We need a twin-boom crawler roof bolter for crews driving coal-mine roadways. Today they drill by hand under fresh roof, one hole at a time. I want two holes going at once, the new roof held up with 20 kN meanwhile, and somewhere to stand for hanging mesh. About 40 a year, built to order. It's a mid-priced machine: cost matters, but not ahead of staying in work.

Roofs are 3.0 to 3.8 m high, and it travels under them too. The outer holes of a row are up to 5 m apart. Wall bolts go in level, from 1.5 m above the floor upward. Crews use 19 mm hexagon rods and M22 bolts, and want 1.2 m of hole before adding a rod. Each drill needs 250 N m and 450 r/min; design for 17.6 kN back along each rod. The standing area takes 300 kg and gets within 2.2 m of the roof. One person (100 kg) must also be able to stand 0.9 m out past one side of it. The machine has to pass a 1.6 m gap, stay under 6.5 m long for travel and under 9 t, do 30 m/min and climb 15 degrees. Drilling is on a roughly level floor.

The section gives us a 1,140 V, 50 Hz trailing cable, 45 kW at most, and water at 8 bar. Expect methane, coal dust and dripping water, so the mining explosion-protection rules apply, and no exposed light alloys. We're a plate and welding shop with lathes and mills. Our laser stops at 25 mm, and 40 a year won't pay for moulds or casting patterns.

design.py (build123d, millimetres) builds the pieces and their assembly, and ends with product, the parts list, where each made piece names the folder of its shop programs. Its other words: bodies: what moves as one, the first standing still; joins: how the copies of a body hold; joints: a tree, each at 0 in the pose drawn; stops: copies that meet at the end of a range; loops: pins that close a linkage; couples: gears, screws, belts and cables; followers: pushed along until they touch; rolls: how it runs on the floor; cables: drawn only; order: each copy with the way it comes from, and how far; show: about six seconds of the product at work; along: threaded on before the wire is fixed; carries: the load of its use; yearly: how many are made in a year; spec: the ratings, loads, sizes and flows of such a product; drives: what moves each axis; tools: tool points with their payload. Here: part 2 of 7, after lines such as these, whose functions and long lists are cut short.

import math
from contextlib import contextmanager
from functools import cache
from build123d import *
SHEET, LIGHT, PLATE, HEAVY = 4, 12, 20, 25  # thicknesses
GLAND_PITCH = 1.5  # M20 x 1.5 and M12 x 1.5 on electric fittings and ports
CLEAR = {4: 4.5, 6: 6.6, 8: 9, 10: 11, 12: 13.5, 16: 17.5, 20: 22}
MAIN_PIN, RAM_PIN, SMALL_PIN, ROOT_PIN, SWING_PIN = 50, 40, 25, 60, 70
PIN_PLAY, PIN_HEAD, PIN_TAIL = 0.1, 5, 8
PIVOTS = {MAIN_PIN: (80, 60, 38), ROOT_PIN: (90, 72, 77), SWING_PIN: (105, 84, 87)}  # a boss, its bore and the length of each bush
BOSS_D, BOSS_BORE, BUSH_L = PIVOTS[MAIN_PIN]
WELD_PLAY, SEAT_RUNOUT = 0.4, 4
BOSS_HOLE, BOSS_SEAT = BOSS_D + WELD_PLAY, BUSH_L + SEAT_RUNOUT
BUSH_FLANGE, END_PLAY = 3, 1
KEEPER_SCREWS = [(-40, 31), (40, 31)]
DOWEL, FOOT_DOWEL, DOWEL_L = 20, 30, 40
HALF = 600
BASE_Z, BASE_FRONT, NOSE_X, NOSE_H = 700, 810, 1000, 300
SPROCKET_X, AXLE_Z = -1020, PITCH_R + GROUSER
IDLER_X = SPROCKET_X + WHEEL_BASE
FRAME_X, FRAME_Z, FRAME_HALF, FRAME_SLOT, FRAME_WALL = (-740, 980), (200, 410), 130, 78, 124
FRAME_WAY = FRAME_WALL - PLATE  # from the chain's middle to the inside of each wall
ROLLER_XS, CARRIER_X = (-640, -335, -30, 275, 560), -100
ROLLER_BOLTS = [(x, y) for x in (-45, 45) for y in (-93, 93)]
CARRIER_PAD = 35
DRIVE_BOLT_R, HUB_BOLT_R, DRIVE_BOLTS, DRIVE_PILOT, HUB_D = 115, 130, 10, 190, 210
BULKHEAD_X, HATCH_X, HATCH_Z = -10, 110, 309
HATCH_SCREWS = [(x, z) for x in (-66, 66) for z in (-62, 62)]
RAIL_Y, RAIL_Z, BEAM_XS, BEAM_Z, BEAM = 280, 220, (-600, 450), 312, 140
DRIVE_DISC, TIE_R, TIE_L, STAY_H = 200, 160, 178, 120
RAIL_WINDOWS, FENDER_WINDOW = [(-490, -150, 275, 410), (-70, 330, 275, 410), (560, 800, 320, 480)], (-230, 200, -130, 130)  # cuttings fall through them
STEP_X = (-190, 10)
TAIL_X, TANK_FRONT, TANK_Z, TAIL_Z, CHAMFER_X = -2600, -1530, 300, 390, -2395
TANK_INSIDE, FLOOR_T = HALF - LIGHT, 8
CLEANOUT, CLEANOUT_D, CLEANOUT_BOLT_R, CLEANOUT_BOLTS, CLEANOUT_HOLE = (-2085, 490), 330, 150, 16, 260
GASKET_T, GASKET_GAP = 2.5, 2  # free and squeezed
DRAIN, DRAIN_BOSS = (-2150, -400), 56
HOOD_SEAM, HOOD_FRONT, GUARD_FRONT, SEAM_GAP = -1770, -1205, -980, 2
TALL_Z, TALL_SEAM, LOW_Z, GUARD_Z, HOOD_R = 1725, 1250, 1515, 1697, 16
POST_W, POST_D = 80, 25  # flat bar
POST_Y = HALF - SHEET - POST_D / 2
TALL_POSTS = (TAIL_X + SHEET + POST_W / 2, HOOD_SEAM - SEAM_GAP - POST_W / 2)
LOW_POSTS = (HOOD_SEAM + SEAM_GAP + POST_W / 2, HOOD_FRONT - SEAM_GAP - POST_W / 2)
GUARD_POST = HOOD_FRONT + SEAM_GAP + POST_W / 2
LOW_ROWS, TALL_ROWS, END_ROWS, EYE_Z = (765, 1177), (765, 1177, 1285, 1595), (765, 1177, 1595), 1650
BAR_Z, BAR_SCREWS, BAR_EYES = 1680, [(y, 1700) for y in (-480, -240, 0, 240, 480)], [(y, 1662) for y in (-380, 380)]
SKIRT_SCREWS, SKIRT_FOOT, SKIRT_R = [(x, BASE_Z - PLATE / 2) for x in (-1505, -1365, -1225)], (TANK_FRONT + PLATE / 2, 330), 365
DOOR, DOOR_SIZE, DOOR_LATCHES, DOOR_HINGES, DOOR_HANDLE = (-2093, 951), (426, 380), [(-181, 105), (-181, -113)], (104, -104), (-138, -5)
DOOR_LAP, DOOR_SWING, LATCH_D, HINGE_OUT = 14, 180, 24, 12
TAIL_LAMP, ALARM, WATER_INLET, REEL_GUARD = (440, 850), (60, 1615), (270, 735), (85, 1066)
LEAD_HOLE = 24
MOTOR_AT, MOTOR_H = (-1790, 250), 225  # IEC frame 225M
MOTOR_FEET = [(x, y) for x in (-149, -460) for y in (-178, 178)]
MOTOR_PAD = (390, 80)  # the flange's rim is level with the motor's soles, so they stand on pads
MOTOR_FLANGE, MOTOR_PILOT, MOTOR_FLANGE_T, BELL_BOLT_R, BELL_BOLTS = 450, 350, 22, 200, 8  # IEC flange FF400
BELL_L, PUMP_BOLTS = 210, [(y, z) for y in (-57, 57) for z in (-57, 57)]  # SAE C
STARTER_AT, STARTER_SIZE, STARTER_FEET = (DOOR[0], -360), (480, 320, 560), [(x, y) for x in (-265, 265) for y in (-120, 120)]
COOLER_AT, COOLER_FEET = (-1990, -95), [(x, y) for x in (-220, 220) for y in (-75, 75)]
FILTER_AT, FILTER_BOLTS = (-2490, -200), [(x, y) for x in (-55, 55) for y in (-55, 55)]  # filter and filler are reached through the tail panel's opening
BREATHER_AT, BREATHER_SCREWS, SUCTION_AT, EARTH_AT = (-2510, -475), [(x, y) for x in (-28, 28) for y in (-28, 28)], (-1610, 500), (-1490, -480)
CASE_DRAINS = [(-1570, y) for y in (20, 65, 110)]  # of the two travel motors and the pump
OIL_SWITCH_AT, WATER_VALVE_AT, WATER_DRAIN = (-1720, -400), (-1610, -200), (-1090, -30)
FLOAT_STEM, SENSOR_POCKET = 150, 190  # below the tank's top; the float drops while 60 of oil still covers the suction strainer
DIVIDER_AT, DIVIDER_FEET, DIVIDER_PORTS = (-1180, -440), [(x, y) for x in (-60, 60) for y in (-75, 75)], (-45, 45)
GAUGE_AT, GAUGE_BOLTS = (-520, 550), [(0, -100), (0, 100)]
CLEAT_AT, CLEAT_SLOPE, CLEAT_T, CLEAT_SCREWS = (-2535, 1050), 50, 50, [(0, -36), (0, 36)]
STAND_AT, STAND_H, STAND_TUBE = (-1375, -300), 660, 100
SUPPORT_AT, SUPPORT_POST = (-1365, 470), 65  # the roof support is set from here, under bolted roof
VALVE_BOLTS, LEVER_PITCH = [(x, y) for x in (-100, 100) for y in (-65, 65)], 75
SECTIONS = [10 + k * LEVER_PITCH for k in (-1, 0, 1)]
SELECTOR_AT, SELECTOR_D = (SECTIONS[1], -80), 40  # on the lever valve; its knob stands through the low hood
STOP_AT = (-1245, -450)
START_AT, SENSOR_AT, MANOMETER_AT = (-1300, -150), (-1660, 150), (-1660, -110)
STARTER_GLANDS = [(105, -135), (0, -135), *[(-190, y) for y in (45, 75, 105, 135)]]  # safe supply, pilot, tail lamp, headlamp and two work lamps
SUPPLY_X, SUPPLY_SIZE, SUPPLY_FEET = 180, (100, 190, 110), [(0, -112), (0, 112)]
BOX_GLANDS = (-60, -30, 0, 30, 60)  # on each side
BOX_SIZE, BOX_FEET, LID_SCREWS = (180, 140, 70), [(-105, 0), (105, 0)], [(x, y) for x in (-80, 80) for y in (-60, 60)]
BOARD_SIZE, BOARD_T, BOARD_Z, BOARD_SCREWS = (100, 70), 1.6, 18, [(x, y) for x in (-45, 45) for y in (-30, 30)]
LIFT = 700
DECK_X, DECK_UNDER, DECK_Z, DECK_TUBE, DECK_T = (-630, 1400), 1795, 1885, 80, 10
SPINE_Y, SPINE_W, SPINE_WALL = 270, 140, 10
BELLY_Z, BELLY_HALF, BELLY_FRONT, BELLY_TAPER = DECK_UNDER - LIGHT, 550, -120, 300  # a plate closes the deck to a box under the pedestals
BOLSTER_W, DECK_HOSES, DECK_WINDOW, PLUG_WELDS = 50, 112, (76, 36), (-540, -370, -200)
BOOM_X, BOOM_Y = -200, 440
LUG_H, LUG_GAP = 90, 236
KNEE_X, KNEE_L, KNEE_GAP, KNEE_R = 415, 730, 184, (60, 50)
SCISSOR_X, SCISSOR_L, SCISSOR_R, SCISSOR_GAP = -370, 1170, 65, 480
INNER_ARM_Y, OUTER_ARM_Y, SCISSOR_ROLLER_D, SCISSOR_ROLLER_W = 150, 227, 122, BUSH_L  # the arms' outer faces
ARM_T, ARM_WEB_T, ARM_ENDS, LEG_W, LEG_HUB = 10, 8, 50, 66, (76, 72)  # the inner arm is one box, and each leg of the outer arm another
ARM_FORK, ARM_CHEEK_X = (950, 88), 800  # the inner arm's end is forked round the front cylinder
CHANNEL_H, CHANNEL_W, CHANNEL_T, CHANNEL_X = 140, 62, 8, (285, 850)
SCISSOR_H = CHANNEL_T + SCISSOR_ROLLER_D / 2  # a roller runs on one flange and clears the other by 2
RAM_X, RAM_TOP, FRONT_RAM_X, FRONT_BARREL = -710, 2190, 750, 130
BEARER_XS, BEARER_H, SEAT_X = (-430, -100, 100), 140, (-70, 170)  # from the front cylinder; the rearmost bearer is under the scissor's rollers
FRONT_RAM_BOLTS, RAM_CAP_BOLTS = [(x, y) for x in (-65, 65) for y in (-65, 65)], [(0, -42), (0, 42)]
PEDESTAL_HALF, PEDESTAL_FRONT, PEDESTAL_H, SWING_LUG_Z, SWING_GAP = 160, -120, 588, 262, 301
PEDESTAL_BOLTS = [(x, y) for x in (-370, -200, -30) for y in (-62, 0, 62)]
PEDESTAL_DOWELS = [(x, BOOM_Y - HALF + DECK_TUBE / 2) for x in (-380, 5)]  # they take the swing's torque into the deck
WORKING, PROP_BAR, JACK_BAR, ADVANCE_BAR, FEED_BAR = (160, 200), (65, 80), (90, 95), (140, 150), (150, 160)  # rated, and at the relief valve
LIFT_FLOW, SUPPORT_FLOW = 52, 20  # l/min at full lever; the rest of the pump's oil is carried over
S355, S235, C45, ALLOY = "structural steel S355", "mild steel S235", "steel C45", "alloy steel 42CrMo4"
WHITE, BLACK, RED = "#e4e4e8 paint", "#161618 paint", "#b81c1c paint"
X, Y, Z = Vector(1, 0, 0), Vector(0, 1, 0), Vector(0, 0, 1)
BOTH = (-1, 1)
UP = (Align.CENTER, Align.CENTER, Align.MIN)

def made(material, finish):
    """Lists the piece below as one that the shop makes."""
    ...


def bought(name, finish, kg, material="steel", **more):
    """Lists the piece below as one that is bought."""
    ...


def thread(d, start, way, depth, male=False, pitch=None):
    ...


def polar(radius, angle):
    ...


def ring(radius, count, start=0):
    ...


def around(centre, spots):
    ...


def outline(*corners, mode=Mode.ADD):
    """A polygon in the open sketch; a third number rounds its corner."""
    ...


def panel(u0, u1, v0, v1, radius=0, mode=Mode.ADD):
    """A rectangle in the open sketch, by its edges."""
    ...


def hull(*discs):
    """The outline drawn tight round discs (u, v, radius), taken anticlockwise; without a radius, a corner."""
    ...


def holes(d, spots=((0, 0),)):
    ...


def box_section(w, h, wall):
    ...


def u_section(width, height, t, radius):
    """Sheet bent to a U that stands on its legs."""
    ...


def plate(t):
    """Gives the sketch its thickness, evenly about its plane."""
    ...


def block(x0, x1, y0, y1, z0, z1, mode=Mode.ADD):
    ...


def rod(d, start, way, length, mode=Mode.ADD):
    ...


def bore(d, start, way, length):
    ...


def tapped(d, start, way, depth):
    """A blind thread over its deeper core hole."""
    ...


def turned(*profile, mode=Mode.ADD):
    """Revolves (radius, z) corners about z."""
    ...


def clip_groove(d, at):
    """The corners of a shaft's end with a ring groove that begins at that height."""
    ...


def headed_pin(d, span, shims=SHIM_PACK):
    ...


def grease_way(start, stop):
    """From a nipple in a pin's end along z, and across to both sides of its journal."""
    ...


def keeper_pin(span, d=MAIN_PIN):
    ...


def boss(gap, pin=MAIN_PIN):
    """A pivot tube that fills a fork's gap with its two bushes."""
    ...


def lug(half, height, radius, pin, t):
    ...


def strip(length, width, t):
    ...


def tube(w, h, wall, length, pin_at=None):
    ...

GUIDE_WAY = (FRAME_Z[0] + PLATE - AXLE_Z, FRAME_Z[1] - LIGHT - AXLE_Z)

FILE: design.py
@made(S355, BLACK)
def make_frame_inner_wall():
    low, high = FRAME_Z[0] + PLATE, FRAME_Z[1] - LIGHT
    with BuildPart() as part:
        with BuildSketch():
            panel(SPROCKET_X, FRAME_X[1], low, high)
            with Locations((SPROCKET_X, AXLE_Z)):
                Circle(DRIVE_DISC)
            holes(DRIVE_PILOT, [(SPROCKET_X, AXLE_Z)])
            holes(CLEAR[16], around((SPROCKET_X, AXLE_Z), ring(DRIVE_BOLT_R, DRIVE_BOLTS)))
        plate(PLATE)
    return part.part


@made(S355, BLACK)
def make_frame_outer_wall():
    with BuildPart() as part:
        with BuildSketch():
            panel(*FRAME_X, FRAME_Z[0] + PLATE, FRAME_Z[1] - LIGHT)
            panel(HATCH_X - 48, HATCH_X + 48, HATCH_Z - 48, HATCH_Z + 48, 15, Mode.SUBTRACT)
            holes(8, around((HATCH_X, HATCH_Z), HATCH_SCREWS))
        plate(LIGHT)
    return part.part


@made(S355, BLACK)
def make_roller_rail():
    with BuildPart() as part:
        with BuildSketch():
            panel(*FRAME_X, FRAME_SLOT, FRAME_HALF + 6)
            holes(12, [(x + u, v) for x in ROLLER_XS for u, v in ROLLER_BOLTS if v > 0])
        plate(PLATE)
    return part.part


@made(S355, BLACK)
def make_frame_top():
    with BuildPart() as part:
        with BuildSketch():
            panel(*FRAME_X, -FRAME_HALF - 6, FRAME_HALF + 6)
            panel(IDLER_X - 270, FRAME_X[1] + 30, -FRAME_SLOT, FRAME_SLOT, 20, Mode.SUBTRACT)
        plate(LIGHT)
    return part.part


@made(S355, BLACK)
def make_frame_bulkhead():
    with BuildPart() as part:
        with BuildSketch():
            panel(-FRAME_WAY, FRAME_WAY, GUIDE_WAY[0] + 12, GUIDE_WAY[1])
            holes(40)
        plate(PLATE)
    return part.part


@made(S355, BLACK)
def make_carrier_pad():
    with BuildPart() as part:
        Box(CARRIER_PAD, 30, 130)
        for z in {x for x, _ in ROLLER_BOLTS}:
            bore(12, (CARRIER_PAD / 2, 0, z), -X, CARRIER_PAD)
    return part.part


@made(S235, RED)
def make_adjuster_hatch():
    with BuildPart() as part:
        with BuildSketch():
            RectangleRounded(172, 160, 25)
            holes(CLEAR[8], HATCH_SCREWS)
        plate(SHEET)
    return part.part


@bought("weld-on lifting ring, 3 t", RED, 1.1, S355)
def make_lifting_ring():
    with BuildPart() as part:
        with BuildSketch(Plane.YZ):
            outline((-26, 0), (26, 0), (20, 34, 12), (-20, 34, 12))
        plate(46)
        with Locations((0, -38, 16)):
            Torus(38, 9)
    return part.part


# ================================================================ oil tank and fender
@made(S355, WHITE)
def make_fender():
    edge = HALF - SHEET
    with BuildPart() as part:
        with BuildSketch():
            outline((TANK_FRONT, -edge), (BASE_FRONT, -edge, 20), (BASE_FRONT, -RAIL_Y - 30, 20), (NOSE_X + 10, -RAIL_Y - 30, 20), (NOSE_X + 10, RAIL_Y + 30, 20), (BASE_FRONT, RAIL_Y + 30, 20), (BASE_FRONT, edge, 20), (TANK_FRONT, edge))
            holes(FRONT_BARREL + 2, [(FRONT_RAM_X, 0)])
            holes(10, [EARTH_AT, *around(DIVIDER_AT, DIVIDER_FEET)])
            holes(12, around((FRONT_RAM_X, 0), FRONT_RAM_BOLTS))
            panel(-1130, -850, -130, 130, 40, Mode.SUBTRACT)  # hoses to the travel drives
            panel(*FENDER_WINDOW, 60, Mode.SUBTRACT)
        plate(PLATE)
        for side in BOTH:
            for x, _ in SKIRT_SCREWS:
                tapped(8, (x, side * edge, 0), -Y * side, 16)
    return part.part


@made(S355, WHITE)
def make_fender_lip():
    with BuildPart() as part:
        with BuildSketch():
            outline((STEP_X[0], -24), (STEP_X[1], -24), (STEP_X[1] - 24, 0), (STEP_X[0] + 24, 0))
        plate(LIGHT)
    return part.part


@made(S355, WHITE)
def make_tank_side():
    with BuildPart() as part:
        with BuildSketch():
            outline((TAIL_X, BASE_Z), (TAIL_X, TAIL_Z), (CHAMFER_X, TANK_Z), (TANK_FRONT, TANK_Z), (TANK_FRONT, BASE_Z))
            holes(CLEANOUT_HOLE, [CLEANOUT])
            holes(8, around(CLEANOUT, ring(CLEANOUT_BOLT_R, CLEANOUT_BOLTS)))
        plate(LIGHT)
    return part.part


CHAMFER = math.degrees(math.atan2(TAIL_Z - TANK_Z, CHAMFER_X - TAIL_X))
FLOOR_R = 12
FLOOR_RISE = (CHAMFER_X - TAIL_X - LIGHT) / math.cos(math.radians(CHAMFER))


@made(S235, WHITE)
def make_tank_floor():
    """Its origin is under the bend."""
    length, tip, up = TANK_FRONT - CHAMFER_X, Vector(polar(FLOOR_RISE, 180 - CHAMFER)), Vector(polar(FLOOR_T, 90 - CHAMFER))
    with BuildPart() as part:
        with BuildSketch(Plane.XZ):
            outline((0, 0, FLOOR_R + FLOOR_T), (length, 0), (length, FLOOR_T), (FLOOR_T * math.tan(math.radians(CHAMFER / 2)), FLOOR_T, FLOOR_R), tuple(tip + up)[:2], tuple(tip)[:2])
        plate(2 * TANK_INSIDE)
        bore(DRAIN_BOSS + 0.4, (DRAIN[0] - CHAMFER_X, DRAIN[1], 0), Z, FLOOR_T)
    return part.part


@made(S235, WHITE)
def make_drain_boss():
    with BuildPart() as part:
        with BuildSketch():
            Circle(DRAIN_BOSS / 2)
            holes(16)
        plate(PLATE)
    return part.part


TAIL_FOOT = TAIL_Z - 10


@made(S355, WHITE)
def make_tank_tail():
    with BuildPart() as part:
        with BuildSketch():
            panel(-TANK_INSIDE, TANK_INSIDE, TAIL_FOOT, BASE_Z)
            holes(12, around(GAUGE_AT, GAUGE_BOLTS))
        plate(LIGHT)
    return part.part


@bought("oil level gauge with thermometer, 200 mm centres, in a steel guard", "zinc steel", 0.4)
def make_level_gauge():
    with BuildPart() as part:
        with BuildSketch():
            SlotOverall(236, 36, rotation=90)
            holes(CLEAR[12], GAUGE_BOLTS)
        extrude(amount=18)
        block(-7, 7, -78, 78, 14, 18, Mode.SUBTRACT)  # its window
    return part.part


@bought("hollow bolt M12 x 30 with seals, for a level gauge", "zinc steel", 0.03, threads=[thread(12, (0, 0, 0), -Z, 30, True)])
def make_gauge_bolt():
    with BuildPart() as part:
        rod(12, (0, 0, 0), -Z, 30)
        with BuildSketch():
            RegularPolygon(9, 6, major_radius=False)
        extrude(amount=6)
        bore(5, (0, 0, -30), Z, 24)
        bore(4, (-6, 0, -9), X, 12)
    return part.part


@made(S355, WHITE)
def make_tank_front():
    with BuildPart() as part:
        with BuildSketch():
            panel(SHEET - HALF, HALF - SHEET, TANK_Z, BASE_Z - PLATE)
        plate(PLATE)
        for side in BOTH:
            tapped(8, (side * (HALF - SHEET), SKIRT_FOOT[1], 0), -X * side, 16)
    return part.part


@made(S355, WHITE)
def make_tank_baffle():
    with BuildPart() as part:
        with BuildSketch():
            panel(CHAMFER_X + 20, TANK_FRONT, TANK_Z + FLOOR_T, BASE_Z - PLATE)
            holes(140, [(x, CLEANOUT[1]) for x in (-2200, -1950)])
        plate(LIGHT)
    return part.part


@made(S355, WHITE)
def make_tank_top():
    with BuildPart() as part:
        with BuildSketch():
            panel(TAIL_X + LIGHT, TANK_FRONT, -TANK_INSIDE, TANK_INSIDE)
            holes(12, around(STARTER_AT, STARTER_FEET))
            holes(10, around(COOLER_AT, COOLER_FEET) + around(FILTER_AT, FILTER_BOLTS) + around(SUCTION_AT, FILTER_BOLTS))
            holes(104, [FILTER_AT, SUCTION_AT])
            holes(52, [BREATHER_AT])
            holes(6, around(BREATHER_AT, BREATHER_SCREWS))
            holes(20, [*CASE_DRAINS, OIL_SWITCH_AT, WATER_VALVE_AT])
        plate(PLATE)
    return part.part


MOTOR_MIDDLE = (MOTOR_FEET[0][0] + MOTOR_FEET[-1][0]) / 2


@made(S235, WHITE)
def make_motor_pad():
    with BuildPart() as part:
        with BuildSketch():
            Rectangle(*MOTOR_PAD)
            holes(16, [(x - MOTOR_MIDDLE, 0) for x, y in MOTOR_FEET if y > 0])
        plate(HEAVY)
    return part.part


CLEAT_BOLTS = [(CLEAT_AT[0] + u, CLEAT_AT[1] + v) for u, v in (polar(v, CLEAT_SLOPE + 90) for _, v in CLEAT_SCREWS)]


@made(S355, WHITE)
def make_cable_stanchion():
    """It takes the trailing cable's drag into the tank's top, so that none reaches the starter's entry."""
    with BuildPart() as part:
        with BuildSketch():
            hull((CLEAT_AT[0] - 45, BASE_Z), (CLEAT_AT[0] + 125, BASE_Z), (*CLEAT_AT, 56))
            holes(10, CLEAT_BOLTS)
        plate(LIGHT)
    return part.part


@bought("bell-mouthed cable cleat for a 36 mm trailing cable, its two rubber-lined shells shut by two M10 screws", BLACK, 1.6, "cast iron")
def make_cable_cleat():
    with BuildPart() as part:
        with BuildSketch():
            RectangleRounded(60, 96, 10)
            holes(CLEAR[10], CLEAT_SCREWS)
        extrude(amount=CLEAT_T)
        bore(36, (-30, 0, CLEAT_T / 2), X, 60)
        chamfer(part.edges().filter_by(GeomType.CIRCLE).filter_by(lambda edge: edge.radius > 17), 5)
    return part.part


def cleanout_disc(t, opening=0):
    with BuildPart() as part:
        with BuildSketch():
            Circle(CLEANOUT_D / 2)
            holes(CLEAR[8], ring(CLEANOUT_BOLT_R, CLEANOUT_BOLTS))
            if opening:
                holes(opening)
        plate(t)
    return part.part


@made(S235, WHITE)
def make_cleanout_cover():
    return cleanout_disc(SHEET)


@made("rubber NBR", "black rubber")
def make_cleanout_gasket():
    return cleanout_disc(GASKET_T, CLEANOUT_HOLE)


@made(S235, WHITE)
def make_cleanout_ring():
    """Welded inside the tank all round, it shuts the cover's screw holes off from the oil."""
    with BuildPart() as part:
        with BuildSketch():
            Circle(CLEANOUT_D / 2)
            holes(CLEANOUT_HOLE + 10)
        plate(SHEET)
    return part.part


@bought("magnetic drain plug M16 with sealing ring", "blackened steel", 0.12, threads=[thread(16, (0, 0, 0), -Z, 18, True)])
def make_drain_plug():
    with BuildPart() as part:
        turned((0, -18), (8, -18), (8, 0), (24, 0), (24, 5), (0, 5))
        with BuildSketch():
            RegularPolygon(18, 6)
        extrude(amount=16)
    return part.part


# ================================================================ hoods
def hood_post(top, rows, end_rows=(), eye=None):
    with BuildPart() as part:
        Box(POST_W, POST_D, top - BASE_Z, align=UP)
        for d, z in [(12, z) for z in rows] + ([(16, eye)] if eye else []):
            bore(d, (0, -POST_D / 2, z - BASE_Z), Y, POST_D)
        for z in end_rows:
            for side in BOTH:
                tapped(12, (side * POST_W / 2, 0, z - BASE_Z), -X * side, 16)
    return part.part


@made(S235, WHITE)
def make_tall_post():
    return hood_post(TALL_Z - HOOD_R - SHEET - 2, TALL_ROWS, END_ROWS, EYE_Z)


@made(S235, WHITE)
def make_low_post():
    return hood_post(LOW_Z - HOOD_R - SHEET - 2, LOW_ROWS)


BAR_HALF = POST_Y - POST_D / 2


@made(S235, WHITE)
def make_hood_bar():
    with BuildPart() as part:
        Box(POST_W, POST_D, 2 * BAR_HALF)
        for d, spots in ((12, BAR_SCREWS), (16, BAR_EYES)):
            for y, z in spots:
                bore(d, (z - BAR_Z, POST_D / 2, y), -Y, POST_D)
    return part.part


def hood(x0, x1, top, bottom=BASE_Z):
    """Opens a hood in the part: its origin is on the fender's level."""
    with BuildSketch(Plane.YZ.offset(x0).shift_origin((x0, 0, bottom - BASE_Z))) as section:
        u_section(2 * HALF, top - bottom, SHEET, HOOD_R)
    extrude(section.sketch, amount=x1 - x0)


TALL_X = (TAIL_X + SHEET, HOOD_SEAM - SEAM_GAP)


@made(S235, WHITE)
def make_tall_hood():
    with BuildPart() as part:
        hood(*TALL_X, TALL_Z, TALL_SEAM + SEAM_GAP)
        for x in TALL_POSTS:
            for d, z in [(CLEAR[12], z) for z in TALL_ROWS if z > TALL_SEAM] + [(CLEAR[16], EYE_Z)]:
                bore(d, (x, -HALF, z - BASE_Z), Y, 2 * HALF)
    return part.part


def side_panel(door=False):
    with BuildPart() as part:
        with BuildSketch():
            panel(*TALL_X, BASE_Z, TALL_SEAM)
            holes(CLEAR[12], [(x, z) for x in TALL_POSTS for z in LOW_ROWS])
            if door:
                with Locations(DOOR):
                    RectangleRounded(DOOR_SIZE[0] - 2 * DOOR_LAP, DOOR_SIZE[1] - 2 * DOOR_LAP, 25, mode=Mode.SUBTRACT)
        plate(SHEET)
    return part.part


@made(S235, WHITE)
def make_door_panel():
    return side_panel(door=True)


@made(S235, WHITE)
def make_side_panel():
    return side_panel()


@made(S235, WHITE)
def make_low_hood():
    with BuildPart() as part:
        hood(HOOD_SEAM + SEAM_GAP, HOOD_FRONT - SEAM_GAP, LOW_Z)
        for x in LOW_POSTS:
            for z in LOW_ROWS:
                bore(CLEAR[12], (x, -HALF, z - BASE_Z), Y, 2 * HALF)
        with BuildSketch(Plane.XY.offset(LOW_Z - BASE_Z)):
            with Locations(*[(x - 5, y) for x, y in (STAND_AT, SUPPORT_AT)]):
                RectangleRounded(250, 70, 15)  # for the levers
            with Locations(STOP_AT, START_AT, SENSOR_AT, MANOMETER_AT):
                Circle(10.25)
            with Locations(*around(STAND_AT, [SELECTOR_AT])):
                Circle(SELECTOR_D / 2 + 4)
        extrude(amount=-SHEET, mode=Mode.SUBTRACT)
    return part.part


def end_wall(bottom):
    outline((-HALF, bottom), (HALF, bottom), (HALF, TALL_Z, HOOD_R + SHEET), (-HALF, TALL_Z, HOOD_R + SHEET))
    holes(CLEAR[12], [(side * POST_Y, z) for side in BOTH for z in END_ROWS if z > bottom])


LAMP_SCREWS, ALARM_SCREWS, INLET_SCREWS = [(-76, 0), (76, 0)], [(55, -15), (55, 15)], [(-32, 0), (32, 0)]


@made(S235, WHITE)
def make_tail_panel():
    with BuildPart() as part:
        with BuildSketch():
            end_wall(BASE_Z)
            holes(CLEAR[12], BAR_SCREWS)
            holes(CLEAR[16], BAR_EYES)
            panel(-520, -240, BASE_Z + 20, 1355, 15, Mode.SUBTRACT)  # the trailing cable's way
            panel(-535, -435, 1500, 1636, 48, Mode.SUBTRACT)
            panel(REEL_GUARD[0] - 190, REEL_GUARD[0] + 190, 800, 1330, 20, Mode.SUBTRACT)  # air for the motor
            holes(CLEAR[8], around(TAIL_LAMP, LAMP_SCREWS) + around(ALARM, [(-u, v) for u, v in ALARM_SCREWS]) + around(WATER_INLET, INLET_SCREWS))
            holes(LEAD_HOLE, [TAIL_LAMP, ALARM, WATER_INLET])
        plate(SHEET)
    return part.part


@made(S235, WHITE)
def make_brow_panel():
    with BuildPart() as part:
        with BuildSketch():
            end_wall(LOW_Z + 1)
        plate(SHEET)
    return part.part


VENT_GUARD = (430, 40, 600)


@made(S235, WHITE)
def make_vent_guard():
    with BuildPart() as part:
        with BuildSketch():
            u_section(*VENT_GUARD[:2], SHEET, SHEET)
        plate(VENT_GUARD[2])
        with BuildSketch(Plane.XZ):
            panel(40, 150, -105, 92, 15)
        extrude(amount=-VENT_GUARD[1], mode=Mode.SUBTRACT)
    return part.part


@made(S235, WHITE)
def make_lamp_guard():
    return tube(200, 200, 5, 40)


@bought("flameproof LED lamp, 36 V 35 W", "#1a1c1a plastic", 5.5, "steel, glass")
def make_lamp():
    with BuildPart() as part:
        with BuildSketch():
            RectangleRounded(182, 176, 12)
        extrude(amount=34)
        for p in LAMP_SCREWS:
            bore(CLEAR[8], (*p, 0), Z, 8)
            bore(20, (*p, 8), Z, 26)
        bore(120, (0, 0, 31), Z, 3)
    return part.part


@bought("intrinsically safe gas alarm, 12 V 1 W", BLACK, 1.2, "stainless steel")
def make_alarm():
    with BuildPart() as part:
        with BuildSketch():
            panel(-45, 70, -45, 45, 8)
            holes(CLEAR[8], ALARM_SCREWS)
        extrude(amount=8)
        rod(76, (0, 0, 8), Z, 14)
    return part.part


@bought("water inlet: flanged elbow with ball valve, strainer and 8 bar reducer, G 3/4", "stainless steel", 1.3, "stainless steel")
def make_water_inlet():
    with BuildPart() as part:
        with BuildSketch():
            SlotOverall(90, 44)
            holes(CLEAR[8], INLET_SCREWS)
        extrude(amount=8)
        rod(30, (0, 0, 0), Z, 46)
        rod(26, (0, 0, 30), -Y, 190)
        rod(42, (0, -70, 30), -Y, 60)
        block(-8, 8, -170, -92, 50, 56)  # handle
        bore(18, (0, 0, 0), Z, 38)
        bore(18, (0, 0, 30), -Y, 190)
    return part.part


@made(S235, WHITE)
def make_skirt():
    with BuildPart() as part:
        with BuildSketch():
            panel(TANK_FRONT + 1, SPROCKET_X - 150, TANK_Z, BASE_Z)
            holes(2 * SKIRT_R, [(SPROCKET_X, AXLE_Z)])
            holes(CLEAR[8], [*SKIRT_SCREWS, SKIRT_FOOT])
        plate(SHEET)
    return part.part


@made(S235, WHITE)
def make_hose_guard():
    rear = HOOD_FRONT + SEAM_GAP
    with BuildPart() as part:
        with BuildSketch():
            outline((rear, BASE_Z), (GUARD_FRONT, BASE_Z), (GUARD_FRONT, GUARD_Z, 8), (rear + 40, GUARD_Z), (rear, GUARD_Z - 35))
            holes(CLEAR[12], [(GUARD_POST, z) for z in LOW_ROWS])
        plate(SHEET)
    return part.part


HANDLE_SCREWS = [(0, -52), (0, 52)]


@made(S235, WHITE)
def make_door():
    with BuildPart() as part:
        with BuildSketch():
            RectangleRounded(*DOOR_SIZE, 40)
            holes(LATCH_D + 0.4, DOOR_LATCHES)
            holes(CLEAR[6], around(DOOR_HANDLE, HANDLE_SCREWS))
        plate(SHEET)
    return part.part


@bought("folding door handle in a tray, 90 x 125", BLACK, 0.3)
def make_door_handle():
    with BuildPart() as part:
        with BuildSketch():
            RectangleRounded(88, 125, 6)
            holes(CLEAR[6], HANDLE_SCREWS)
        extrude(amount=8)
        block(-34, 34, -40, 40, 2, 8, Mode.SUBTRACT)
        block(-14, 4, -40, 40, 2, 7)
    return part.part


HINGE, LATCH = "weld-on flag hinge 14 x 55", "weld-in quarter-turn latch with detent, 8 mm square drive, 35 mm cam"


@bought(HINGE, BLACK, 0.07, S235)
def make_hinge_post():
    with BuildPart() as part:
        block(2, 22, -27, 0, 0, HINGE_OUT - 3)
        rod(14, (0, -27, HINGE_OUT), Y, 27)
        rod(7.9, (0, 0, HINGE_OUT), Y, 22)
    return part.part


@bought(HINGE, BLACK, 0.05, S235)
def make_hinge_flag():
    with BuildPart() as part:
        block(-20, -2, 0, 27, SHEET, HINGE_OUT - 3)
        rod(14, (0, 0, HINGE_OUT), Y, 27)
        bore(8, (0, 0, HINGE_OUT), Y, 23)
    return part.part


@bought(LATCH, BLACK, 0.03, S235)
def make_latch_housing():
    with BuildPart() as part:
        turned((7.05, -SHEET), (15, -SHEET), (15, 0), (LATCH_D / 2, 0), (LATCH_D / 2, 9), (9.05, 9), (9.05, 2), (7.05, 2))
    return part.part


@bought(LATCH, BLACK, 0.03)
def make_latch_cam():
    with BuildPart() as part:
        turned((0, -SHEET - 4), (7, -SHEET - 4), (7, 2.05), (9, 2.05), (9, 4), (0, 4))
        block(-4, 4, -4, 4, 4, 9)
        block(-35, 9, -9, 9, -SHEET - 4, -SHEET - 0.05)
    return part.part


@made("brass C260", "#6b5a3c paint")
def make_data_plate():
    return strip(225, 142, 1)


@made("brass C260", BLACK)
def make_type_plate():
    return strip(112, 74, 1)


@bought("eye bolt DIN 580 M16, 700 kg", RED, 0.27, threads=[thread(16, (0, 0, 0), -Z, 27, True)])
def make_eye_bolt():
    with BuildPart() as part:
        turned((0, -27), (8, -27), (8, 0), (17.5, 0), (17.5, 8), (12, 13), (0, 13))
        with Locations(Location((0, 0, 32), (90, 0, 0))):
            Torus(24.5, 7)
    return part.part


# ================================================================ power pack
MAIN_MOTOR = "flameproof motor 225M B35, 45 kW, 1480 r/min, 660/1140 V"
PUMP = "tandem pump, 71 ml/r piston and 25 ml/r gear, power limit set to 42 kW for both together, 200 bar, SAE C"
MOTOR_END, PUMP_END = (60, 18, 4), (31.75, 7.94, 3.5)  # shaft, width of its key and how far that stands out: DIN 6885, and SAE J744 C
COUPLING_X, FLANGE_BOLTS = (2, 144, 184), ring(BELL_BOLT_R, BELL_BOLTS, 22.5)


def keyed_shaft(end, start, stop, play=0, mode=Mode.ADD):
    """A shaft's end along z with its key, or with play its bore."""
    d, width, proud = end
    rod(d + play, (0, 0, start), Z, stop - start, mode)
    inset = 0 if play else 4
    block(0, d / 2 + proud + 6 * play, -(width + play) / 2, (width + play) / 2, start + inset, stop - inset, mode)


@bought(MAIN_MOTOR, "grey paint", 290, "cast iron")
def make_main_motor():
    with BuildPart() as part:
        with BuildSketch(Plane.YZ.offset(-570)):
            with Locations((0, MOTOR_H)):
                Circle(165)
                with PolarLocations(178, 24, 7.5):
                    Rectangle(30, 8)  # cooling ribs
        extrude(amount=490)
        rod(400, (-740, 0, MOTOR_H), X, 170)  # fan cowl
        rod(300, (-80, 0, MOTOR_H), X, 60)
        rod(MOTOR_FLANGE, (0, 0, MOTOR_H), -X, MOTOR_FLANGE_T)
        rod(MOTOR_PILOT, (0, 0, MOTOR_H), X, 4)
        bore(300, (0, 0, MOTOR_H), X, 4)
        block(-500, -110, -220, 220, 0, 28)
        block(-490, -120, -110, 110, 28, 110)
        block(-340, -100, -110, 110, MOTOR_H + 150, MOTOR_H + 330)  # terminal box
        for p in MOTOR_FEET:
            bore(18.5, (*p, 0), Z, 28)
            bore(48, (*p, 28), Z, 400)
        for y, z in FLANGE_BOLTS:
            bore(18.5, (0, y, MOTOR_H + z), -X, MOTOR_FLANGE_T)
        bore(70.1, (0, 0, MOTOR_H), -X, 620)
        bore(202, (-130, 0, MOTOR_H), -X, 380)
    return part.part


@bought(MAIN_MOTOR, "ground steel", 100)
def make_motor_rotor():
    with BuildPart() as part:
        rod(70, (0, 0, -619.9), Z, 619.8 + COUPLING_X[0])
        rod(200, (0, 0, -509.9), Z, 379.8)
        keyed_shaft(MOTOR_END, COUPLING_X[0] - 1, COUPLING_X[1] - 4)
    return part.part


@bought("bell housing 450 x 210, SAE C", "grey paint", 32, "cast iron", threads=[thread(12, (*p, BELL_L), -Z, 22) for p in PUMP_BOLTS] + [thread(16, (*p, 0), Z, 24) for p in FLANGE_BOLTS])
def make_bell_housing():
    seat, rim = MOTOR_PILOT / 2 + 0.05, MOTOR_FLANGE / 2
    with BuildPart() as part:
        turned((150, 5), (seat, 5), (seat, 0), (rim, 0), (rim, 24), (165, 24), (110, BELL_L), (63.6, BELL_L), (63.6, BELL_L - 22), (100, BELL_L - 22))
        for p in FLANGE_BOLTS:
            bore(16, (*p, 0), Z, 24)
        for p in PUMP_BOLTS:
            bore(12, (*p, BELL_L), -Z, 22)
    return part.part

@bought("jaw coupling 65, keyed bores 60 and 31.75 (SAE C)", "blackened steel", 7)
def make_coupling():
    start, middle, stop = COUPLING_X
    with BuildPart() as part:
        turned((0, start), (52, start), (52, middle - 24), (66, middle - 24), (66, middle + 18), (45, middle + 18), (45, stop), (0, stop))
        keyed_shaft(MOTOR_END, start, middle, 0.04, Mode.SUBTRACT)
        keyed_shaft(PUMP_END, middle, stop, 0.04, Mode.SUBTRACT)
    return part.part


@bought(PUMP, "ground steel", 8)
def make_pump_shaft():
    with BuildPart() as part:
        keyed_shaft(PUMP_END, COUPLING_X[1] + 4 - BELL_L, COUPLING_X[2] + 1 - BELL_L)
        rod(40, (0, 0, COUPLING_X[2] + 0.1 - BELL_L), Z, 320)
        rod(100, (0, 0, 90.1), Z, 89.8)  # cylinder block
    return part.part


@bought(PUMP, BLACK, 38, "cast iron")
def make_pump():
    with BuildPart() as part:
        rod(127, (0, 0, -10), Z, 10)
        with BuildSketch():
            RectangleRounded(146, 146, 14)
            holes(CLEAR[12], PUMP_BOLTS)
        extrude(amount=20)
        rod(132, (0, 0, 20), Z, 50)
        with BuildSketch(Plane.XY.offset(70)):
            Rectangle(190, 84)
            Rectangle(84, 200)
            Circle(66)
        extrude(amount=160)
        block(-42, 42, -58, 58, 230, 330)
        rod(26, (-60, 0, 45), -X, 12)  # case drain
        bore(40.1, (0, 0, -10), Z, 310)
        bore(102, (0, 0, 90), Z, 90)
    return part.part


STARTER_STUDS = BOX_FEET + around((SUPPLY_X, 0), SUPPLY_FEET)


@bought("flameproof vacuum starter, 80 A, 660/1140 V, with overload and earth-leakage boards, a 36 V output and an intrinsically safe 12 V pilot input", "grey paint", 135,
        threads=[thread(8, (*p, STARTER_SIZE[2]), -Z, 14) for p in STARTER_STUDS])
def make_starter():
    length, width, height = STARTER_SIZE
    with BuildPart() as part:
        with BuildSketch():
            RectangleRounded(length + 100, width - 30, 10)
            holes(CLEAR[12], STARTER_FEET)
        extrude(amount=12)
        Box(length, width, height, align=UP)
        block(-185, 185, -width / 2 - 22, -width / 2, DOOR[1] - BASE_Z - 160, DOOR[1] - BASE_Z + 160)  # its bolted cover comes out through the hood's door
        rod(60, (100, -width / 2 - 22, 300), -Y, 25)  # isolator
        for side in BOTH:
            rod(70, (side * length / 2, 0, 440), X * side, 60)  # cable entries
        for p in STARTER_STUDS:
            bore(8, (*p, height), -Z, 14)
        for p in STARTER_GLANDS:
            rod(22, (*p, height), Z, 12)
    return part.part


SUPPLY_GLANDS = (-60, 0)  # 36 V in and 12 V out


@bought("flameproof power supply with an intrinsically safe output, Ex d [ib] I, 36 V to 12 V 0.5 A", "grey paint", 7)
def make_safe_supply():
    with BuildPart() as part:
        with BuildSketch():
            RectangleRounded(50, SUPPLY_SIZE[1] + 60, 8)
            holes(CLEAR[8], SUPPLY_FEET)
        extrude(amount=8)
        Box(*SUPPLY_SIZE, align=UP)
        for y in SUPPLY_GLANDS:
            rod(22, (0, y, SUPPLY_SIZE[2]), Z, 12)
    return part.part


RELAY_BOX = "flameproof junction box 180 x 140 x 80 with glands"


@bought(RELAY_BOX, "grey paint", 4.5, threads=[thread(6, (*p, BOX_SIZE[2]), -Z, 14) for p in LID_SCREWS] + [thread(3, (*p, BOARD_Z), -Z, 9) for p in BOARD_SCREWS])
def make_relay_box():
    length, width, height = BOX_SIZE
    with BuildPart() as part:
        with BuildSketch():
            RectangleRounded(length + 56, 50, 8)
            holes(CLEAR[8], BOX_FEET)
        extrude(amount=8)
        Box(*BOX_SIZE, align=UP)
        block(18 - length / 2, length / 2 - 18, 10 - width / 2, width / 2 - 10, 8, height, Mode.SUBTRACT)
        for p in BOARD_SCREWS:
            rod(7, (*p, 8), Z, BOARD_Z - 8)
            bore(3, (*p, BOARD_Z), -Z, 9)
        for p in LID_SCREWS:
            bore(6, (*p, height), -Z, 14)
        for x in BOX_GLANDS:
            for side in BOTH:
                rod(22, (x, side * width / 2, 32), Y * side, 18)
            bore(9, (x, width, 32), -Y, 2 * width)
    return part.part


@bought("lid for junction box 180 x 140", "grey paint", 1.9)
def make_relay_box_lid():
    with BuildPart() as part:
        with BuildSketch():
            Rectangle(*BOX_SIZE[:2])
            holes(CLEAR[6], LID_SCREWS)
        plate(10)
    return part.part


@made("FR4", "green plastic")
def make_trip_board():
    with BuildPart() as part:
        with BuildSketch():
            Rectangle(*BOARD_SIZE)
            holes(3.2, BOARD_SCREWS)
        extrude(amount=BOARD_T)
    return part.part


@bought("shell-and-tube oil cooler, water side 30 bar", "grey paint", 24, "steel, copper")
def make_cooler():
    with BuildPart() as part:
        rod(110, (-330, 0, 95), X, 660)
        for x in (-330, 305):
            rod(136, (x, 0, 95), X, 25)
        for x in {x for x, _ in COOLER_FEET}:
            block(x - 20, x + 20, -88, 88, 0, 8)
            block(x - 20, x + 20, -40, 40, 8, 60)
            rod(44, (1.2 * x, 0, 95), Z, 85)
        for p in COOLER_FEET:
            bore(CLEAR[10], (*p, 0), Z, 8)
    return part.part


@bought("tank-top return filter, 250 l/min, 10 micron", "grey paint", 9, "cast iron")
def make_return_filter():
    with BuildPart() as part:
        with BuildSketch():
            RectangleRounded(140, 140, 14)
            holes(CLEAR[10], FILTER_BOLTS)
        extrude(amount=12)
        turned((0, -280), (48, -280), (51, 0), (58, 12), (58, 95), (30, 105), (0, 105))
        rod(48, (0, 0, 100), Z, 20)
    return part.part


@bought("flanged filler and breather with a basket, 50 mm neck", BLACK, 0.5)
def make_breather():
    with BuildPart() as part:
        with BuildSketch():
            RectangleRounded(74, 74, 9)
            holes(CLEAR[6], BREATHER_SCREWS)
        extrude(amount=4)
        turned((0, -140), (23, -140), (25, 0), (25, 40), (32, 40), (32, 85), (26, 92), (0, 92))
    return part.part


@bought("tank-top suction strainer, 160 l/min, 100 micron, for a 50 mm hose", "grey paint", 6)
def make_suction_strainer():
    with BuildPart() as part:
        with BuildSketch():
            RectangleRounded(140, 140, 14)
            holes(CLEAR[10], FILTER_BOLTS)
        extrude(amount=12)
        turned((0, -370), (48, -370), (48, -200), (30, -190), (30, 0), (40, 12), (40, 30), (30, 34), (30, 60), (0, 60))
    return part.part


@bought("drain union M20 x 1.5 with a dip pipe, for a 10 mm hose", "zinc steel", 0.15, threads=[thread(20, (0, 0, 0), -Z, 14, True, GLAND_PITCH)])
def make_drain_union():
    with BuildPart() as part:
        turned((5, -200), (6, -200), (6, -14), (10, -14), (10, 0), (9, 0), (9, 24), (5, 24))
        with BuildSketch():
            RegularPolygon(13.5, 6, major_radius=False)
            holes(10)
        extrude(amount=9)
    return part.part


def tank_fitting(stem, *body):
    """Opens a unit in the part that is screwed into the tank's top; its stem reaches into the oil."""
    turned((0, -stem), (8, -stem), (8, -14), (10, -14), (10, 0), *body)
    with BuildSketch() as flats:
        RegularPolygon(16, 6, major_radius=False)
    extrude(flats.sketch, amount=14)


TANK_THREAD = [thread(20, (0, 0, 0), -Z, 14, True, GLAND_PITCH)]


@bought("intrinsically safe oil level and temperature switch, M20 x 1.5, 1 NC, opens at 70 C or with its float down", "stainless steel", 0.3, "stainless steel", threads=TANK_THREAD)
def make_oil_switch():
    with BuildPart() as part:
        tank_fitting(FLOAT_STEM, (14, 0), (14, 40), (8, 40), (8, 55), (0, 55))
    return part.part


@bought("thermostatic water valve G 1/2 on its sensor pocket M20 x 1.5, opens at 45 C, 16 bar", "brass", 1.2, "brass", threads=TANK_THREAD)
def make_water_valve():
    with BuildPart() as part:
        tank_fitting(SENSOR_POCKET, (12, 0), (12, 60), (20, 70), (20, 120), (14, 126), (14, 150), (0, 150))
        rod(28, (0, -22, 95), Y, 44)
    return part.part


@bought("rotary gear flow divider, two equal sections of 70 l/min with differential reliefs, 200 bar", BLACK, 17, "cast iron")
def make_flow_divider():
    with BuildPart() as part:
        with BuildSketch():
            RectangleRounded(150, 180, 10)
            holes(CLEAR[10], DIVIDER_FEET)
        extrude(amount=8)
        with BuildSketch(Plane.XY.offset(8)):
            RectangleRounded(200, 110, 20)
        extrude(amount=112)
        for x in DIVIDER_PORTS:
            rod(40, (x, 25, 120), Z, 15)
        rod(44, (0, -25, 120), Z, 15)  # inlet
    return part.part


@made(S235, WHITE)
def make_valve_post():
    return tube(STAND_TUBE, STAND_TUBE, 6, STAND_H - LIGHT)


@made(S235, WHITE)
def make_valve_seat():
    with BuildPart() as part:
        with BuildSketch():
            RectangleRounded(240, 170, 10)
            holes(10, VALVE_BOLTS)
        plate(LIGHT)
    return part.part


def lever_valve(sections):
    with BuildPart() as part:
        with BuildSketch():
            Rectangle(236, 160)
            holes(CLEAR[10], VALVE_BOLTS)
        extrude(amount=12)
        lean = Vector(-0.17, 0, 1).normalized()
        for x in SECTIONS[:sections]:
            block(x - 36, x + 36, -50, 50, 12, 120)
            rod(14, (x, 0, 110), lean, 160)
            rod(52, Vector(x, 0, 110) + lean * 48, lean, 26)  # boot
            rod(36, Vector(x, 0, 110) + lean * 150, lean, 45)
    return part.part


@bought(f"open-centre lever valve, three sections with adjustable relief and carry-over, 200 bar, the first with a bypass flow regulator for {LIFT_FLOW} l/min, "
        "with a detented selector that feeds either the other two or the carry-over", BLACK, 23, "cast iron")
def make_lever_valve():
    (x, y), knob = SELECTOR_AT, LOW_Z - BASE_Z - STAND_H - SHEET
    with BuildPart() as part:
        add(lever_valve(3))
        block(x - 35, x + 35, y - 20, y + 30, 50, 120)  # the selector for travel or drilling
        rod(14, (x, y, 120), Z, knob - 120)
        rod(SELECTOR_D, (x, y, knob), Z, 10)
        block(x - SELECTOR_D / 2 + 1, x + SELECTOR_D / 2 - 1, y - 5, y + 5, knob, knob + 28)
    return part.part


@bought(f"open-centre lever valve, two sections with carry-over and a bypass flow regulator for {SUPPORT_FLOW} l/min, 200 bar, the first with port reliefs at {PROP_BAR[1]} bar", BLACK, 15, "cast iron")
def make_support_valve():
    return lever_valve(2)


@bought("intrinsically safe latching stop button, M20 x 1.5, 1 NC", "#c0281e plastic", 0.15, "plastic", threads=[thread(20, (0, 0, 0), -Z, 18, True, GLAND_PITCH)])
def make_stop_button():
    with BuildPart() as part:
        turned((0, -18), (10, -18), (10, 0), (17, 0), (17, 28), (9, 30), (9, 50), (20, 52), (18, 64), (0, 68))
    return part.part


@bought("intrinsically safe flush start button, M20 x 1.5, 1 NO, spring return", "#2a8a3c plastic", 0.1, "plastic", threads=[thread(20, (0, 0, 0), -Z, 18, True, GLAND_PITCH)])
def make_start_button():
    with BuildPart() as part:
        turned((0, -18), (10, -18), (10, 0), (17, 0), (17, 22), (13, 22), (13, 20), (0, 20))
    return part.part


@bought("pressure gauge 63, 0 to 250 bar, back entry M20 x 1.5, with a test hose", "stainless steel", 0.3, "stainless steel", threads=[thread(20, (0, 0, 0), -Z, 18, True, GLAND_PITCH)])
def make_pressure_gauge():
    with BuildPart() as part:
        turned((0, -18), (10, -18), (10, 0), (31.5, 0), (31.5, 26), (34, 26), (34, 31), (29, 31), (29, 29), (0, 29))
    return part.part


@bought("flameproof LED work lamp, 36 V 10 W, M20 x 1.5", BLACK, 0.9, "steel, glass", threads=[thread(20, (0, 0, 0), -Z, 18, True, GLAND_PITCH)])
def make_work_lamp():
    with BuildPart() as part:
        turned((0, -18), (10, -18), (10, 0), (26, 0), (35, 14), (35, 40), (29, 40), (29, 36), (0, 36))
    return part.part


@bought("intrinsically safe methane sensor with a changeover trip contact, 12 V 1 W, M20 x 1.5", "stainless steel", 0.6, "stainless steel", threads=[thread(20, (0, 0, 0), -Z, 18, True, GLAND_PITCH)])
def make_methane_sensor():
    with BuildPart() as part:
        turned((0, -18), (10, -18), (10, 0), (30, 0), (30, 36), (16, 40), (16, 56), (0, 56))
    return part.part


# ================================================================ deck lift
SEAL_GAP = 0.05  # taken up by seals and guide rings


def two_stage_barrel(outside, stage, bottom, top):
    """Opens the barrel of a two-stage cylinder, along z, in the part."""
    room = top - 40
    turned((0, bottom), (outside / 2 - 3, bottom), (outside / 2, bottom + 3), (outside / 2, top - 3), (outside / 2 - 3, top), (stage / 2 + SEAL_GAP, top), (stage / 2 + SEAL_GAP, room), (stage / 2 + 5, room), (stage / 2 + 5, room - 50 - LIFT / 2), (0, room - 50 - LIFT / 2))


def two_stage_tube(stage, stem, mouth, top):
    """The first stage, run out of a barrel whose mouth is at that height."""
    foot, room = mouth - 90, top - 40
    with BuildPart() as part:
        turned((20, foot), (stage / 2 + 5 - SEAL_GAP, foot), (stage / 2 + 5 - SEAL_GAP, foot + 50), (stage / 2, foot + 50), (stage / 2, top - 2), (stage / 2 - 2, top), (stem / 2 + SEAL_GAP, top), (stem / 2 + SEAL_GAP, room), (35, room), (35, room - 50 - LIFT / 2), (20, room - 50 - LIFT / 2))
    return part.part


def two_stage_stem(stem, mouth, top):
    turned((0, mouth - 90), (35 - SEAL_GAP, mouth - 90), (35 - SEAL_GAP, mouth - 40), (stem / 2, mouth - 40), (stem / 2, top), (0, top))


LIFT_RAM = "synchronous two-stage hydraulic cylinder 110/70 x 700 with 280 bar holding valves, cross-tube eyes, 200 bar"
FRONT_RAM = "synchronous two-stage hydraulic cylinder 110/70 x 700 with 280 bar holding valves, flanged, 200 bar"
LIFT_STAGE, LIFT_STEM, LIFT_VALVE, LIFT_PORT = 100, 45, (320, 410), 490
LIFT_MOUTHS, FRONT_MOUTHS = (560, 952), (190, 578)  # tops of barrel and first stage, from the pin or flange
LIFT_RAM_L, PEDESTAL_GAP = RAM_TOP - BASE_Z - LUG_H, 2 * (PEDESTAL_HALF - PLATE)


@bought(LIFT_RAM, WHITE, 42)
def make_lift_barrel():
    with BuildPart() as part:
        two_stage_barrel(145, LIFT_STAGE, 30, LIFT_MOUTHS[0])
        rod(90, (0, (END_PLAY - LUG_GAP) / 2, 0), Y, LUG_GAP - END_PLAY)
        bore(MAIN_PIN + 0.1, (0, -LUG_GAP / 2, 0), Y, LUG_GAP)
        block(-112, -60, -35, 35, *LIFT_VALVE)  # holding valve
        rod(30, (-60, 0, LIFT_PORT), -X, 45)
    return part.part


@bought(LIFT_RAM, "chrome", 15)
def make_lift_stage():
    return two_stage_tube(LIFT_STAGE, LIFT_STEM, *LIFT_MOUTHS)


@bought(LIFT_RAM, WHITE, 17)
def make_lift_rod():
    with BuildPart() as part:
        two_stage_stem(LIFT_STEM, LIFT_MOUTHS[1], LIFT_RAM_L)
        rod(100, (0, (END_PLAY - PEDESTAL_GAP) / 2, LIFT_RAM_L), Y, PEDESTAL_GAP - END_PLAY)
        bore(MAIN_PIN + 0.1, (0, -PEDESTAL_GAP / 2, LIFT_RAM_L), Y, PEDESTAL_GAP)
    return part.part


@bought(FRONT_RAM, BLACK, 25)
def make_front_barrel():
    with BuildPart() as part:
        two_stage_barrel(FRONT_BARREL, LIFT_STAGE, -280, FRONT_MOUTHS[0])
        with BuildSketch():
            RectangleRounded(170, 170, 20)
            holes(FRONT_BARREL - 10)
            holes(CLEAR[12], FRONT_RAM_BOLTS)
        extrude(amount=PLATE)
    return part.part


@bought(FRONT_RAM, "#2a2a2e paint", 14)
def make_front_stage():
    return two_stage_tube(LIFT_STAGE, LIFT_STEM, *FRONT_MOUTHS)


@bought(FRONT_RAM, "#55555a paint", 9)
def make_front_rod():
    top = DECK_UNDER - BASE_Z
    with BuildPart() as part:
        two_stage_stem(LIFT_STEM, FRONT_MOUTHS[1], top)
        with BuildSketch(Plane.XY.offset(top)):
            RectangleRounded(50, 112, 12)
            holes(CLEAR[12], RAM_CAP_BOLTS)
        extrude(amount=-15)
    return part.part


@made(S355, WHITE)
def make_main_lug():
    with BuildPart() as part:
        with BuildSketch():
            hull((-130, -LUG_H), (130, -LUG_H), (0, 0, 72))
            holes(MAIN_PIN)
            holes(10, KEEPER_SCREWS)
        plate(PLATE)
    return part.part


@made(S355, WHITE)
def make_scissor_lug():
    return lug(110, SCISSOR_H, 60, MAIN_PIN, PLATE)


def arm_plate(length, radius, bores, t=PLATE):
    with BuildPart() as part:
        with BuildSketch():
            with Locations((length / 2, 0)):
                SlotCenterToCenter(length, 2 * radius)
            for k, d in enumerate(bores):
                holes(d, [(length * k / (len(bores) - 1), 0)])
        plate(t)
    return part.part


SHIN_Y, THIGH_Y = (KNEE_GAP + PLATE) / 2, 75
KNEE_WEB = (70, KNEE_L - 60)


@made(S355, WHITE)
def make_lower_knee_side():
    return arm_plate(KNEE_L, KNEE_R[0], (BOSS_HOLE, MAIN_PIN))


@made(S355, WHITE)
def make_upper_knee_side():
    return arm_plate(KNEE_L, KNEE_R[1], (BOSS_HOLE, BOSS_HOLE))


@made(S355, WHITE)
def make_lower_knee_web():
    return strip(KNEE_WEB[1] - KNEE_WEB[0], 2 * SHIN_Y - PLATE, 8)


@made(S355, WHITE)
def make_upper_knee_web():
    return strip(KNEE_WEB[1] - KNEE_WEB[0], 2 * THIGH_Y - PLATE, 8)


@made(S355, WHITE)
def make_lug_boss():
    return boss(LUG_GAP)


@made(S355, WHITE)
def make_knee_boss():
    return boss(KNEE_GAP)


@made(ALLOY, RED)
def make_lug_pin():
    return keeper_pin(LUG_GAP + 2 * PLATE)


@made(ALLOY, RED)
def make_knee_pin():
    return headed_pin(MAIN_PIN, KNEE_GAP + 2 * PLATE)


@made(ALLOY, RED)
def make_lift_pin():
    return headed_pin(MAIN_PIN, 2 * PEDESTAL_HALF)


LEG_Y = OUTER_ARM_Y - LEG_W / 2
CENTRE_GAP, CENTRE_SPAN = 2 * LEG_Y - LEG_HUB[1], 2 * LEG_Y + LEG_HUB[1]
SPINE_GAP = 2 * SPINE_Y - SPINE_W  # the scissor's upper lugs hang under the spines' inner walls


@made(S355, WHITE)
def make_inner_arm_side():
    return arm_plate(SCISSOR_L, SCISSOR_R, (BOSS_HOLE, PIVOTS[ROOT_PIN][0] + WELD_PLAY, BOSS_HOLE), ARM_T)


@made(S355, WHITE)
def make_outer_arm_side():
    return arm_plate(SCISSOR_L, SCISSOR_R, (BOSS_HOLE, LEG_HUB[0] + WELD_PLAY, BOSS_HOLE), ARM_T)


@made(S355, WHITE)
def make_outer_arm_flange():
    return strip(SCISSOR_L - 2 * ARM_ENDS, LEG_W - 2 * ARM_T, HEAVY)


@made(S355, WHITE)
def make_leg_hub():
    return hub(LEG_HUB[0], ROOT_PIN, LEG_HUB[1])


@made(S355, WHITE)
def make_inner_arm_web():
    (root, fork), half = ARM_FORK, INNER_ARM_Y - ARM_T
    with BuildPart() as part:
        with BuildSketch():
            panel(ARM_ENDS, SCISSOR_L - ARM_ENDS, -half, half)
            panel(root, SCISSOR_L, -fork, fork, 40, Mode.SUBTRACT)
            holes(36, [(SCISSOR_L / 2, 0)])  # for the grease gun
        plate(ARM_WEB_T)
    return part.part


ARM_WEB_Z = SCISSOR_R - ARM_WEB_T


@made(S355, WHITE)
def make_inner_arm_cheek():
    """It closes one prong of the fork to a box, and holds the inner end of the stub axle."""
    half = ARM_WEB_Z - ARM_WEB_T / 2
    with BuildPart() as part:
        with BuildSketch():
            outline((ARM_CHEEK_X, -half), (SCISSOR_L + SCISSOR_R - 5, -half, 40), (SCISSOR_L + SCISSOR_R - 5, half, 40), (ARM_CHEEK_X, half))
            holes(BOSS_HOLE, [(SCISSOR_L, 0)])
        plate(ARM_T)
    return part.part


@made(S355, WHITE)
def make_scissor_boss():
    return boss(SCISSOR_GAP)


@made(S355, WHITE)
def make_upper_scissor_boss():
    return boss(SPINE_GAP)


@made(S355, WHITE)
def make_centre_boss():
    return boss(CENTRE_GAP, ROOT_PIN)


@made(ALLOY, "blackened steel")
def make_scissor_pin():
    return headed_pin(MAIN_PIN, SCISSOR_GAP + 2 * PLATE)


@made(ALLOY, "blackened steel")
def make_upper_scissor_pin():
    return headed_pin(MAIN_PIN, SPINE_GAP + 2 * PLATE)


@made(ALLOY, "blackened steel")
def make_centre_pin():
    return headed_pin(ROOT_PIN, CENTRE_SPAN)


STUB_COLLAR, STUB_ROOT, STUB_RECESS = 5, LEG_W + 2, (22, 32)  # the nipple lies safe in the recess
STUB_GREASE = (STUB_RECESS[1] - STUB_ROOT, STUB_COLLAR + BUSH_FLANGE + BUSH_L / 2)


def stub(root):
    """Opens an axle in the part; it is welded in by that length behind z = 0."""
    turned((0, -root), (BOSS_D / 2 - 1, -root), (BOSS_D / 2, 1 - root), (BOSS_D / 2, STUB_COLLAR), ((MAIN_PIN - PIN_PLAY) / 2, STUB_COLLAR), *clip_groove(MAIN_PIN, STUB_COLLAR + BUSH_FLANGE + BUSH_L + END_PLAY / 2))


@made(S355, "blackened steel")
def make_stub_axle():
    with BuildPart() as part:
        stub(STUB_ROOT)
        bore(STUB_RECESS[0], (0, 0, -STUB_ROOT), Z, STUB_RECESS[1])
        grease_way(*STUB_GREASE)
    return part.part


@made(ALLOY, "blackened steel")
def make_scissor_roller():
    r = SCISSOR_ROLLER_D / 2 - 0.1
    with BuildPart() as part:
        turned((BOSS_BORE / 2, 0), (r - 1, 0), (r, 1), (r, SCISSOR_ROLLER_W - 1), (r - 1, SCISSOR_ROLLER_W), (BOSS_BORE / 2, SCISSOR_ROLLER_W))
    return part.part


@made(S355, WHITE)
def make_roller_channel():
    with BuildPart() as part:
        with BuildSketch():
            panel(-CHANNEL_H / 2, CHANNEL_H / 2, 0, CHANNEL_W)
            panel(CHANNEL_T - CHANNEL_H / 2, CHANNEL_H / 2 - CHANNEL_T, CHANNEL_T, CHANNEL_W, mode=Mode.SUBTRACT)
        plate(CHANNEL_X[1] - CHANNEL_X[0])
    return part.part


# ================================================================ deck and footboard
BOLSTER_XS = sorted({BOOM_X + x for x, _ in PEDESTAL_BOLTS})
BOLSTER_Y = (SPINE_Y + SPINE_W / 2, HALF - DECK_TUBE)
DECK_BOLTS = [(BOOM_X + x, side * (BOOM_Y - y)) for x, y in PEDESTAL_BOLTS for side in BOTH]


@made(S355, WHITE)
def make_deck_rail():
    with BuildPart() as part:
        with BuildSketch():
            box_section(DECK_TUBE, DECK_TUBE, 6)
        extrude(amount=DECK_X[1] - DECK_X[0] - 2 * PLATE)
        for x, _ in PEDESTAL_DOWELS:
            bore(FOOT_DOWEL, (DECK_TUBE / 2, 0, BOOM_X + x - DECK_X[0] - PLATE), -X, 6)
    return part.part


@made(S355, WHITE)
def make_deck_spine():
    return tube(SPINE_W, DECK_TUBE, SPINE_WALL, DECK_X[1] - DECK_X[0] - 2 * PLATE)


@made(S355, WHITE)
def make_deck_end():
    return strip(2 * HALF, DECK_TUBE, PLATE)


def hose_web(length):
    """A wall of the box under the pedestals; the roof support's hoses pass through it."""
    with BuildPart() as part:
        with BuildSketch():
            Rectangle(length, DECK_TUBE)
            with Locations(*[(side * DECK_HOSES, 0) for side in BOTH]):
                SlotOverall(*DECK_WINDOW, mode=Mode.SUBTRACT)
        plate(PLATE)
    return part.part


@made(S355, WHITE)
def make_deck_tail():
    return hose_web(2 * HALF)


@made(S355, WHITE)
def make_deck_web():
    return hose_web(SPINE_GAP)


@made(S355, WHITE)
def make_deck_belly():
    """It ties the two pedestals together, and its tongues run forward under the spines to carry the scissor's rollers."""
    inside, outside, narrow = SPINE_GAP / 2, SPINE_Y + SPINE_W / 2, BOOM_Y - LUG_GAP / 2 - PLATE - 8
    half = [(DECK_X[0] + 8, BELLY_HALF), (BELLY_FRONT, BELLY_HALF, 100), (BELLY_FRONT + BELLY_TAPER, outside - 10, 200), (CHANNEL_X[0] - 20, narrow, 100), (CHANNEL_X[1] + 10, narrow), (CHANNEL_X[1] + 10, inside), (BELLY_FRONT, inside, 80)]
    with BuildPart() as part:
        with BuildSketch():
            outline(*[(x, -y, *radius) for x, y, *radius in reversed(half)], *half)
            holes(CLEAR[20], DECK_BOLTS)
            with Locations(*[(x, side * SPINE_Y) for x in PLUG_WELDS for side in BOTH]):
                SlotOverall(110, 26, mode=Mode.SUBTRACT)  # for plug welds to the spines
        plate(LIGHT)
    return part.part


@made(S355, WHITE)
def make_bolster():
    with BuildPart() as part:
        Box(DECK_TUBE, BOLSTER_W, BOLSTER_Y[1] - BOLSTER_Y[0], align=UP)
        for y in {y for _, y in PEDESTAL_BOLTS}:
            bore(CLEAR[20], (-DECK_TUBE / 2, 0, BOOM_Y - y - BOLSTER_Y[0]), X, DECK_TUBE)
    return part.part


@made(S355, WHITE)
def make_ram_seat():
    with BuildPart() as part:
        with BuildSketch():
            panel(*SEAT_X, -SPINE_GAP / 2, SPINE_GAP / 2)
            holes(12, RAM_CAP_BOLTS)
        plate(HEAVY)
    return part.part


NOSE_RIB_X = (FRONT_RAM_X + SEAT_X[1], DECK_X[1] - PLATE)


@made(S355, WHITE)
def make_seat_rib():
    return strip(SPINE_GAP, DECK_TUBE - HEAVY, PLATE)


@made(S355, WHITE)
def make_nose_rib():
    return strip(NOSE_RIB_X[1] - NOSE_RIB_X[0], DECK_TUBE, PLATE)


@made(S355, WHITE)
def make_deck_plate():
    with BuildPart() as part:
        with BuildSketch():
            panel(*DECK_X, -HALF, HALF)
            holes(CLEAR[20], DECK_BOLTS)
            holes(FOOT_DOWEL, [(BOOM_X + x, side * (BOOM_Y - y)) for x, y in PEDESTAL_DOWELS for side in BOTH])
        plate(DECK_T)
    return part.part
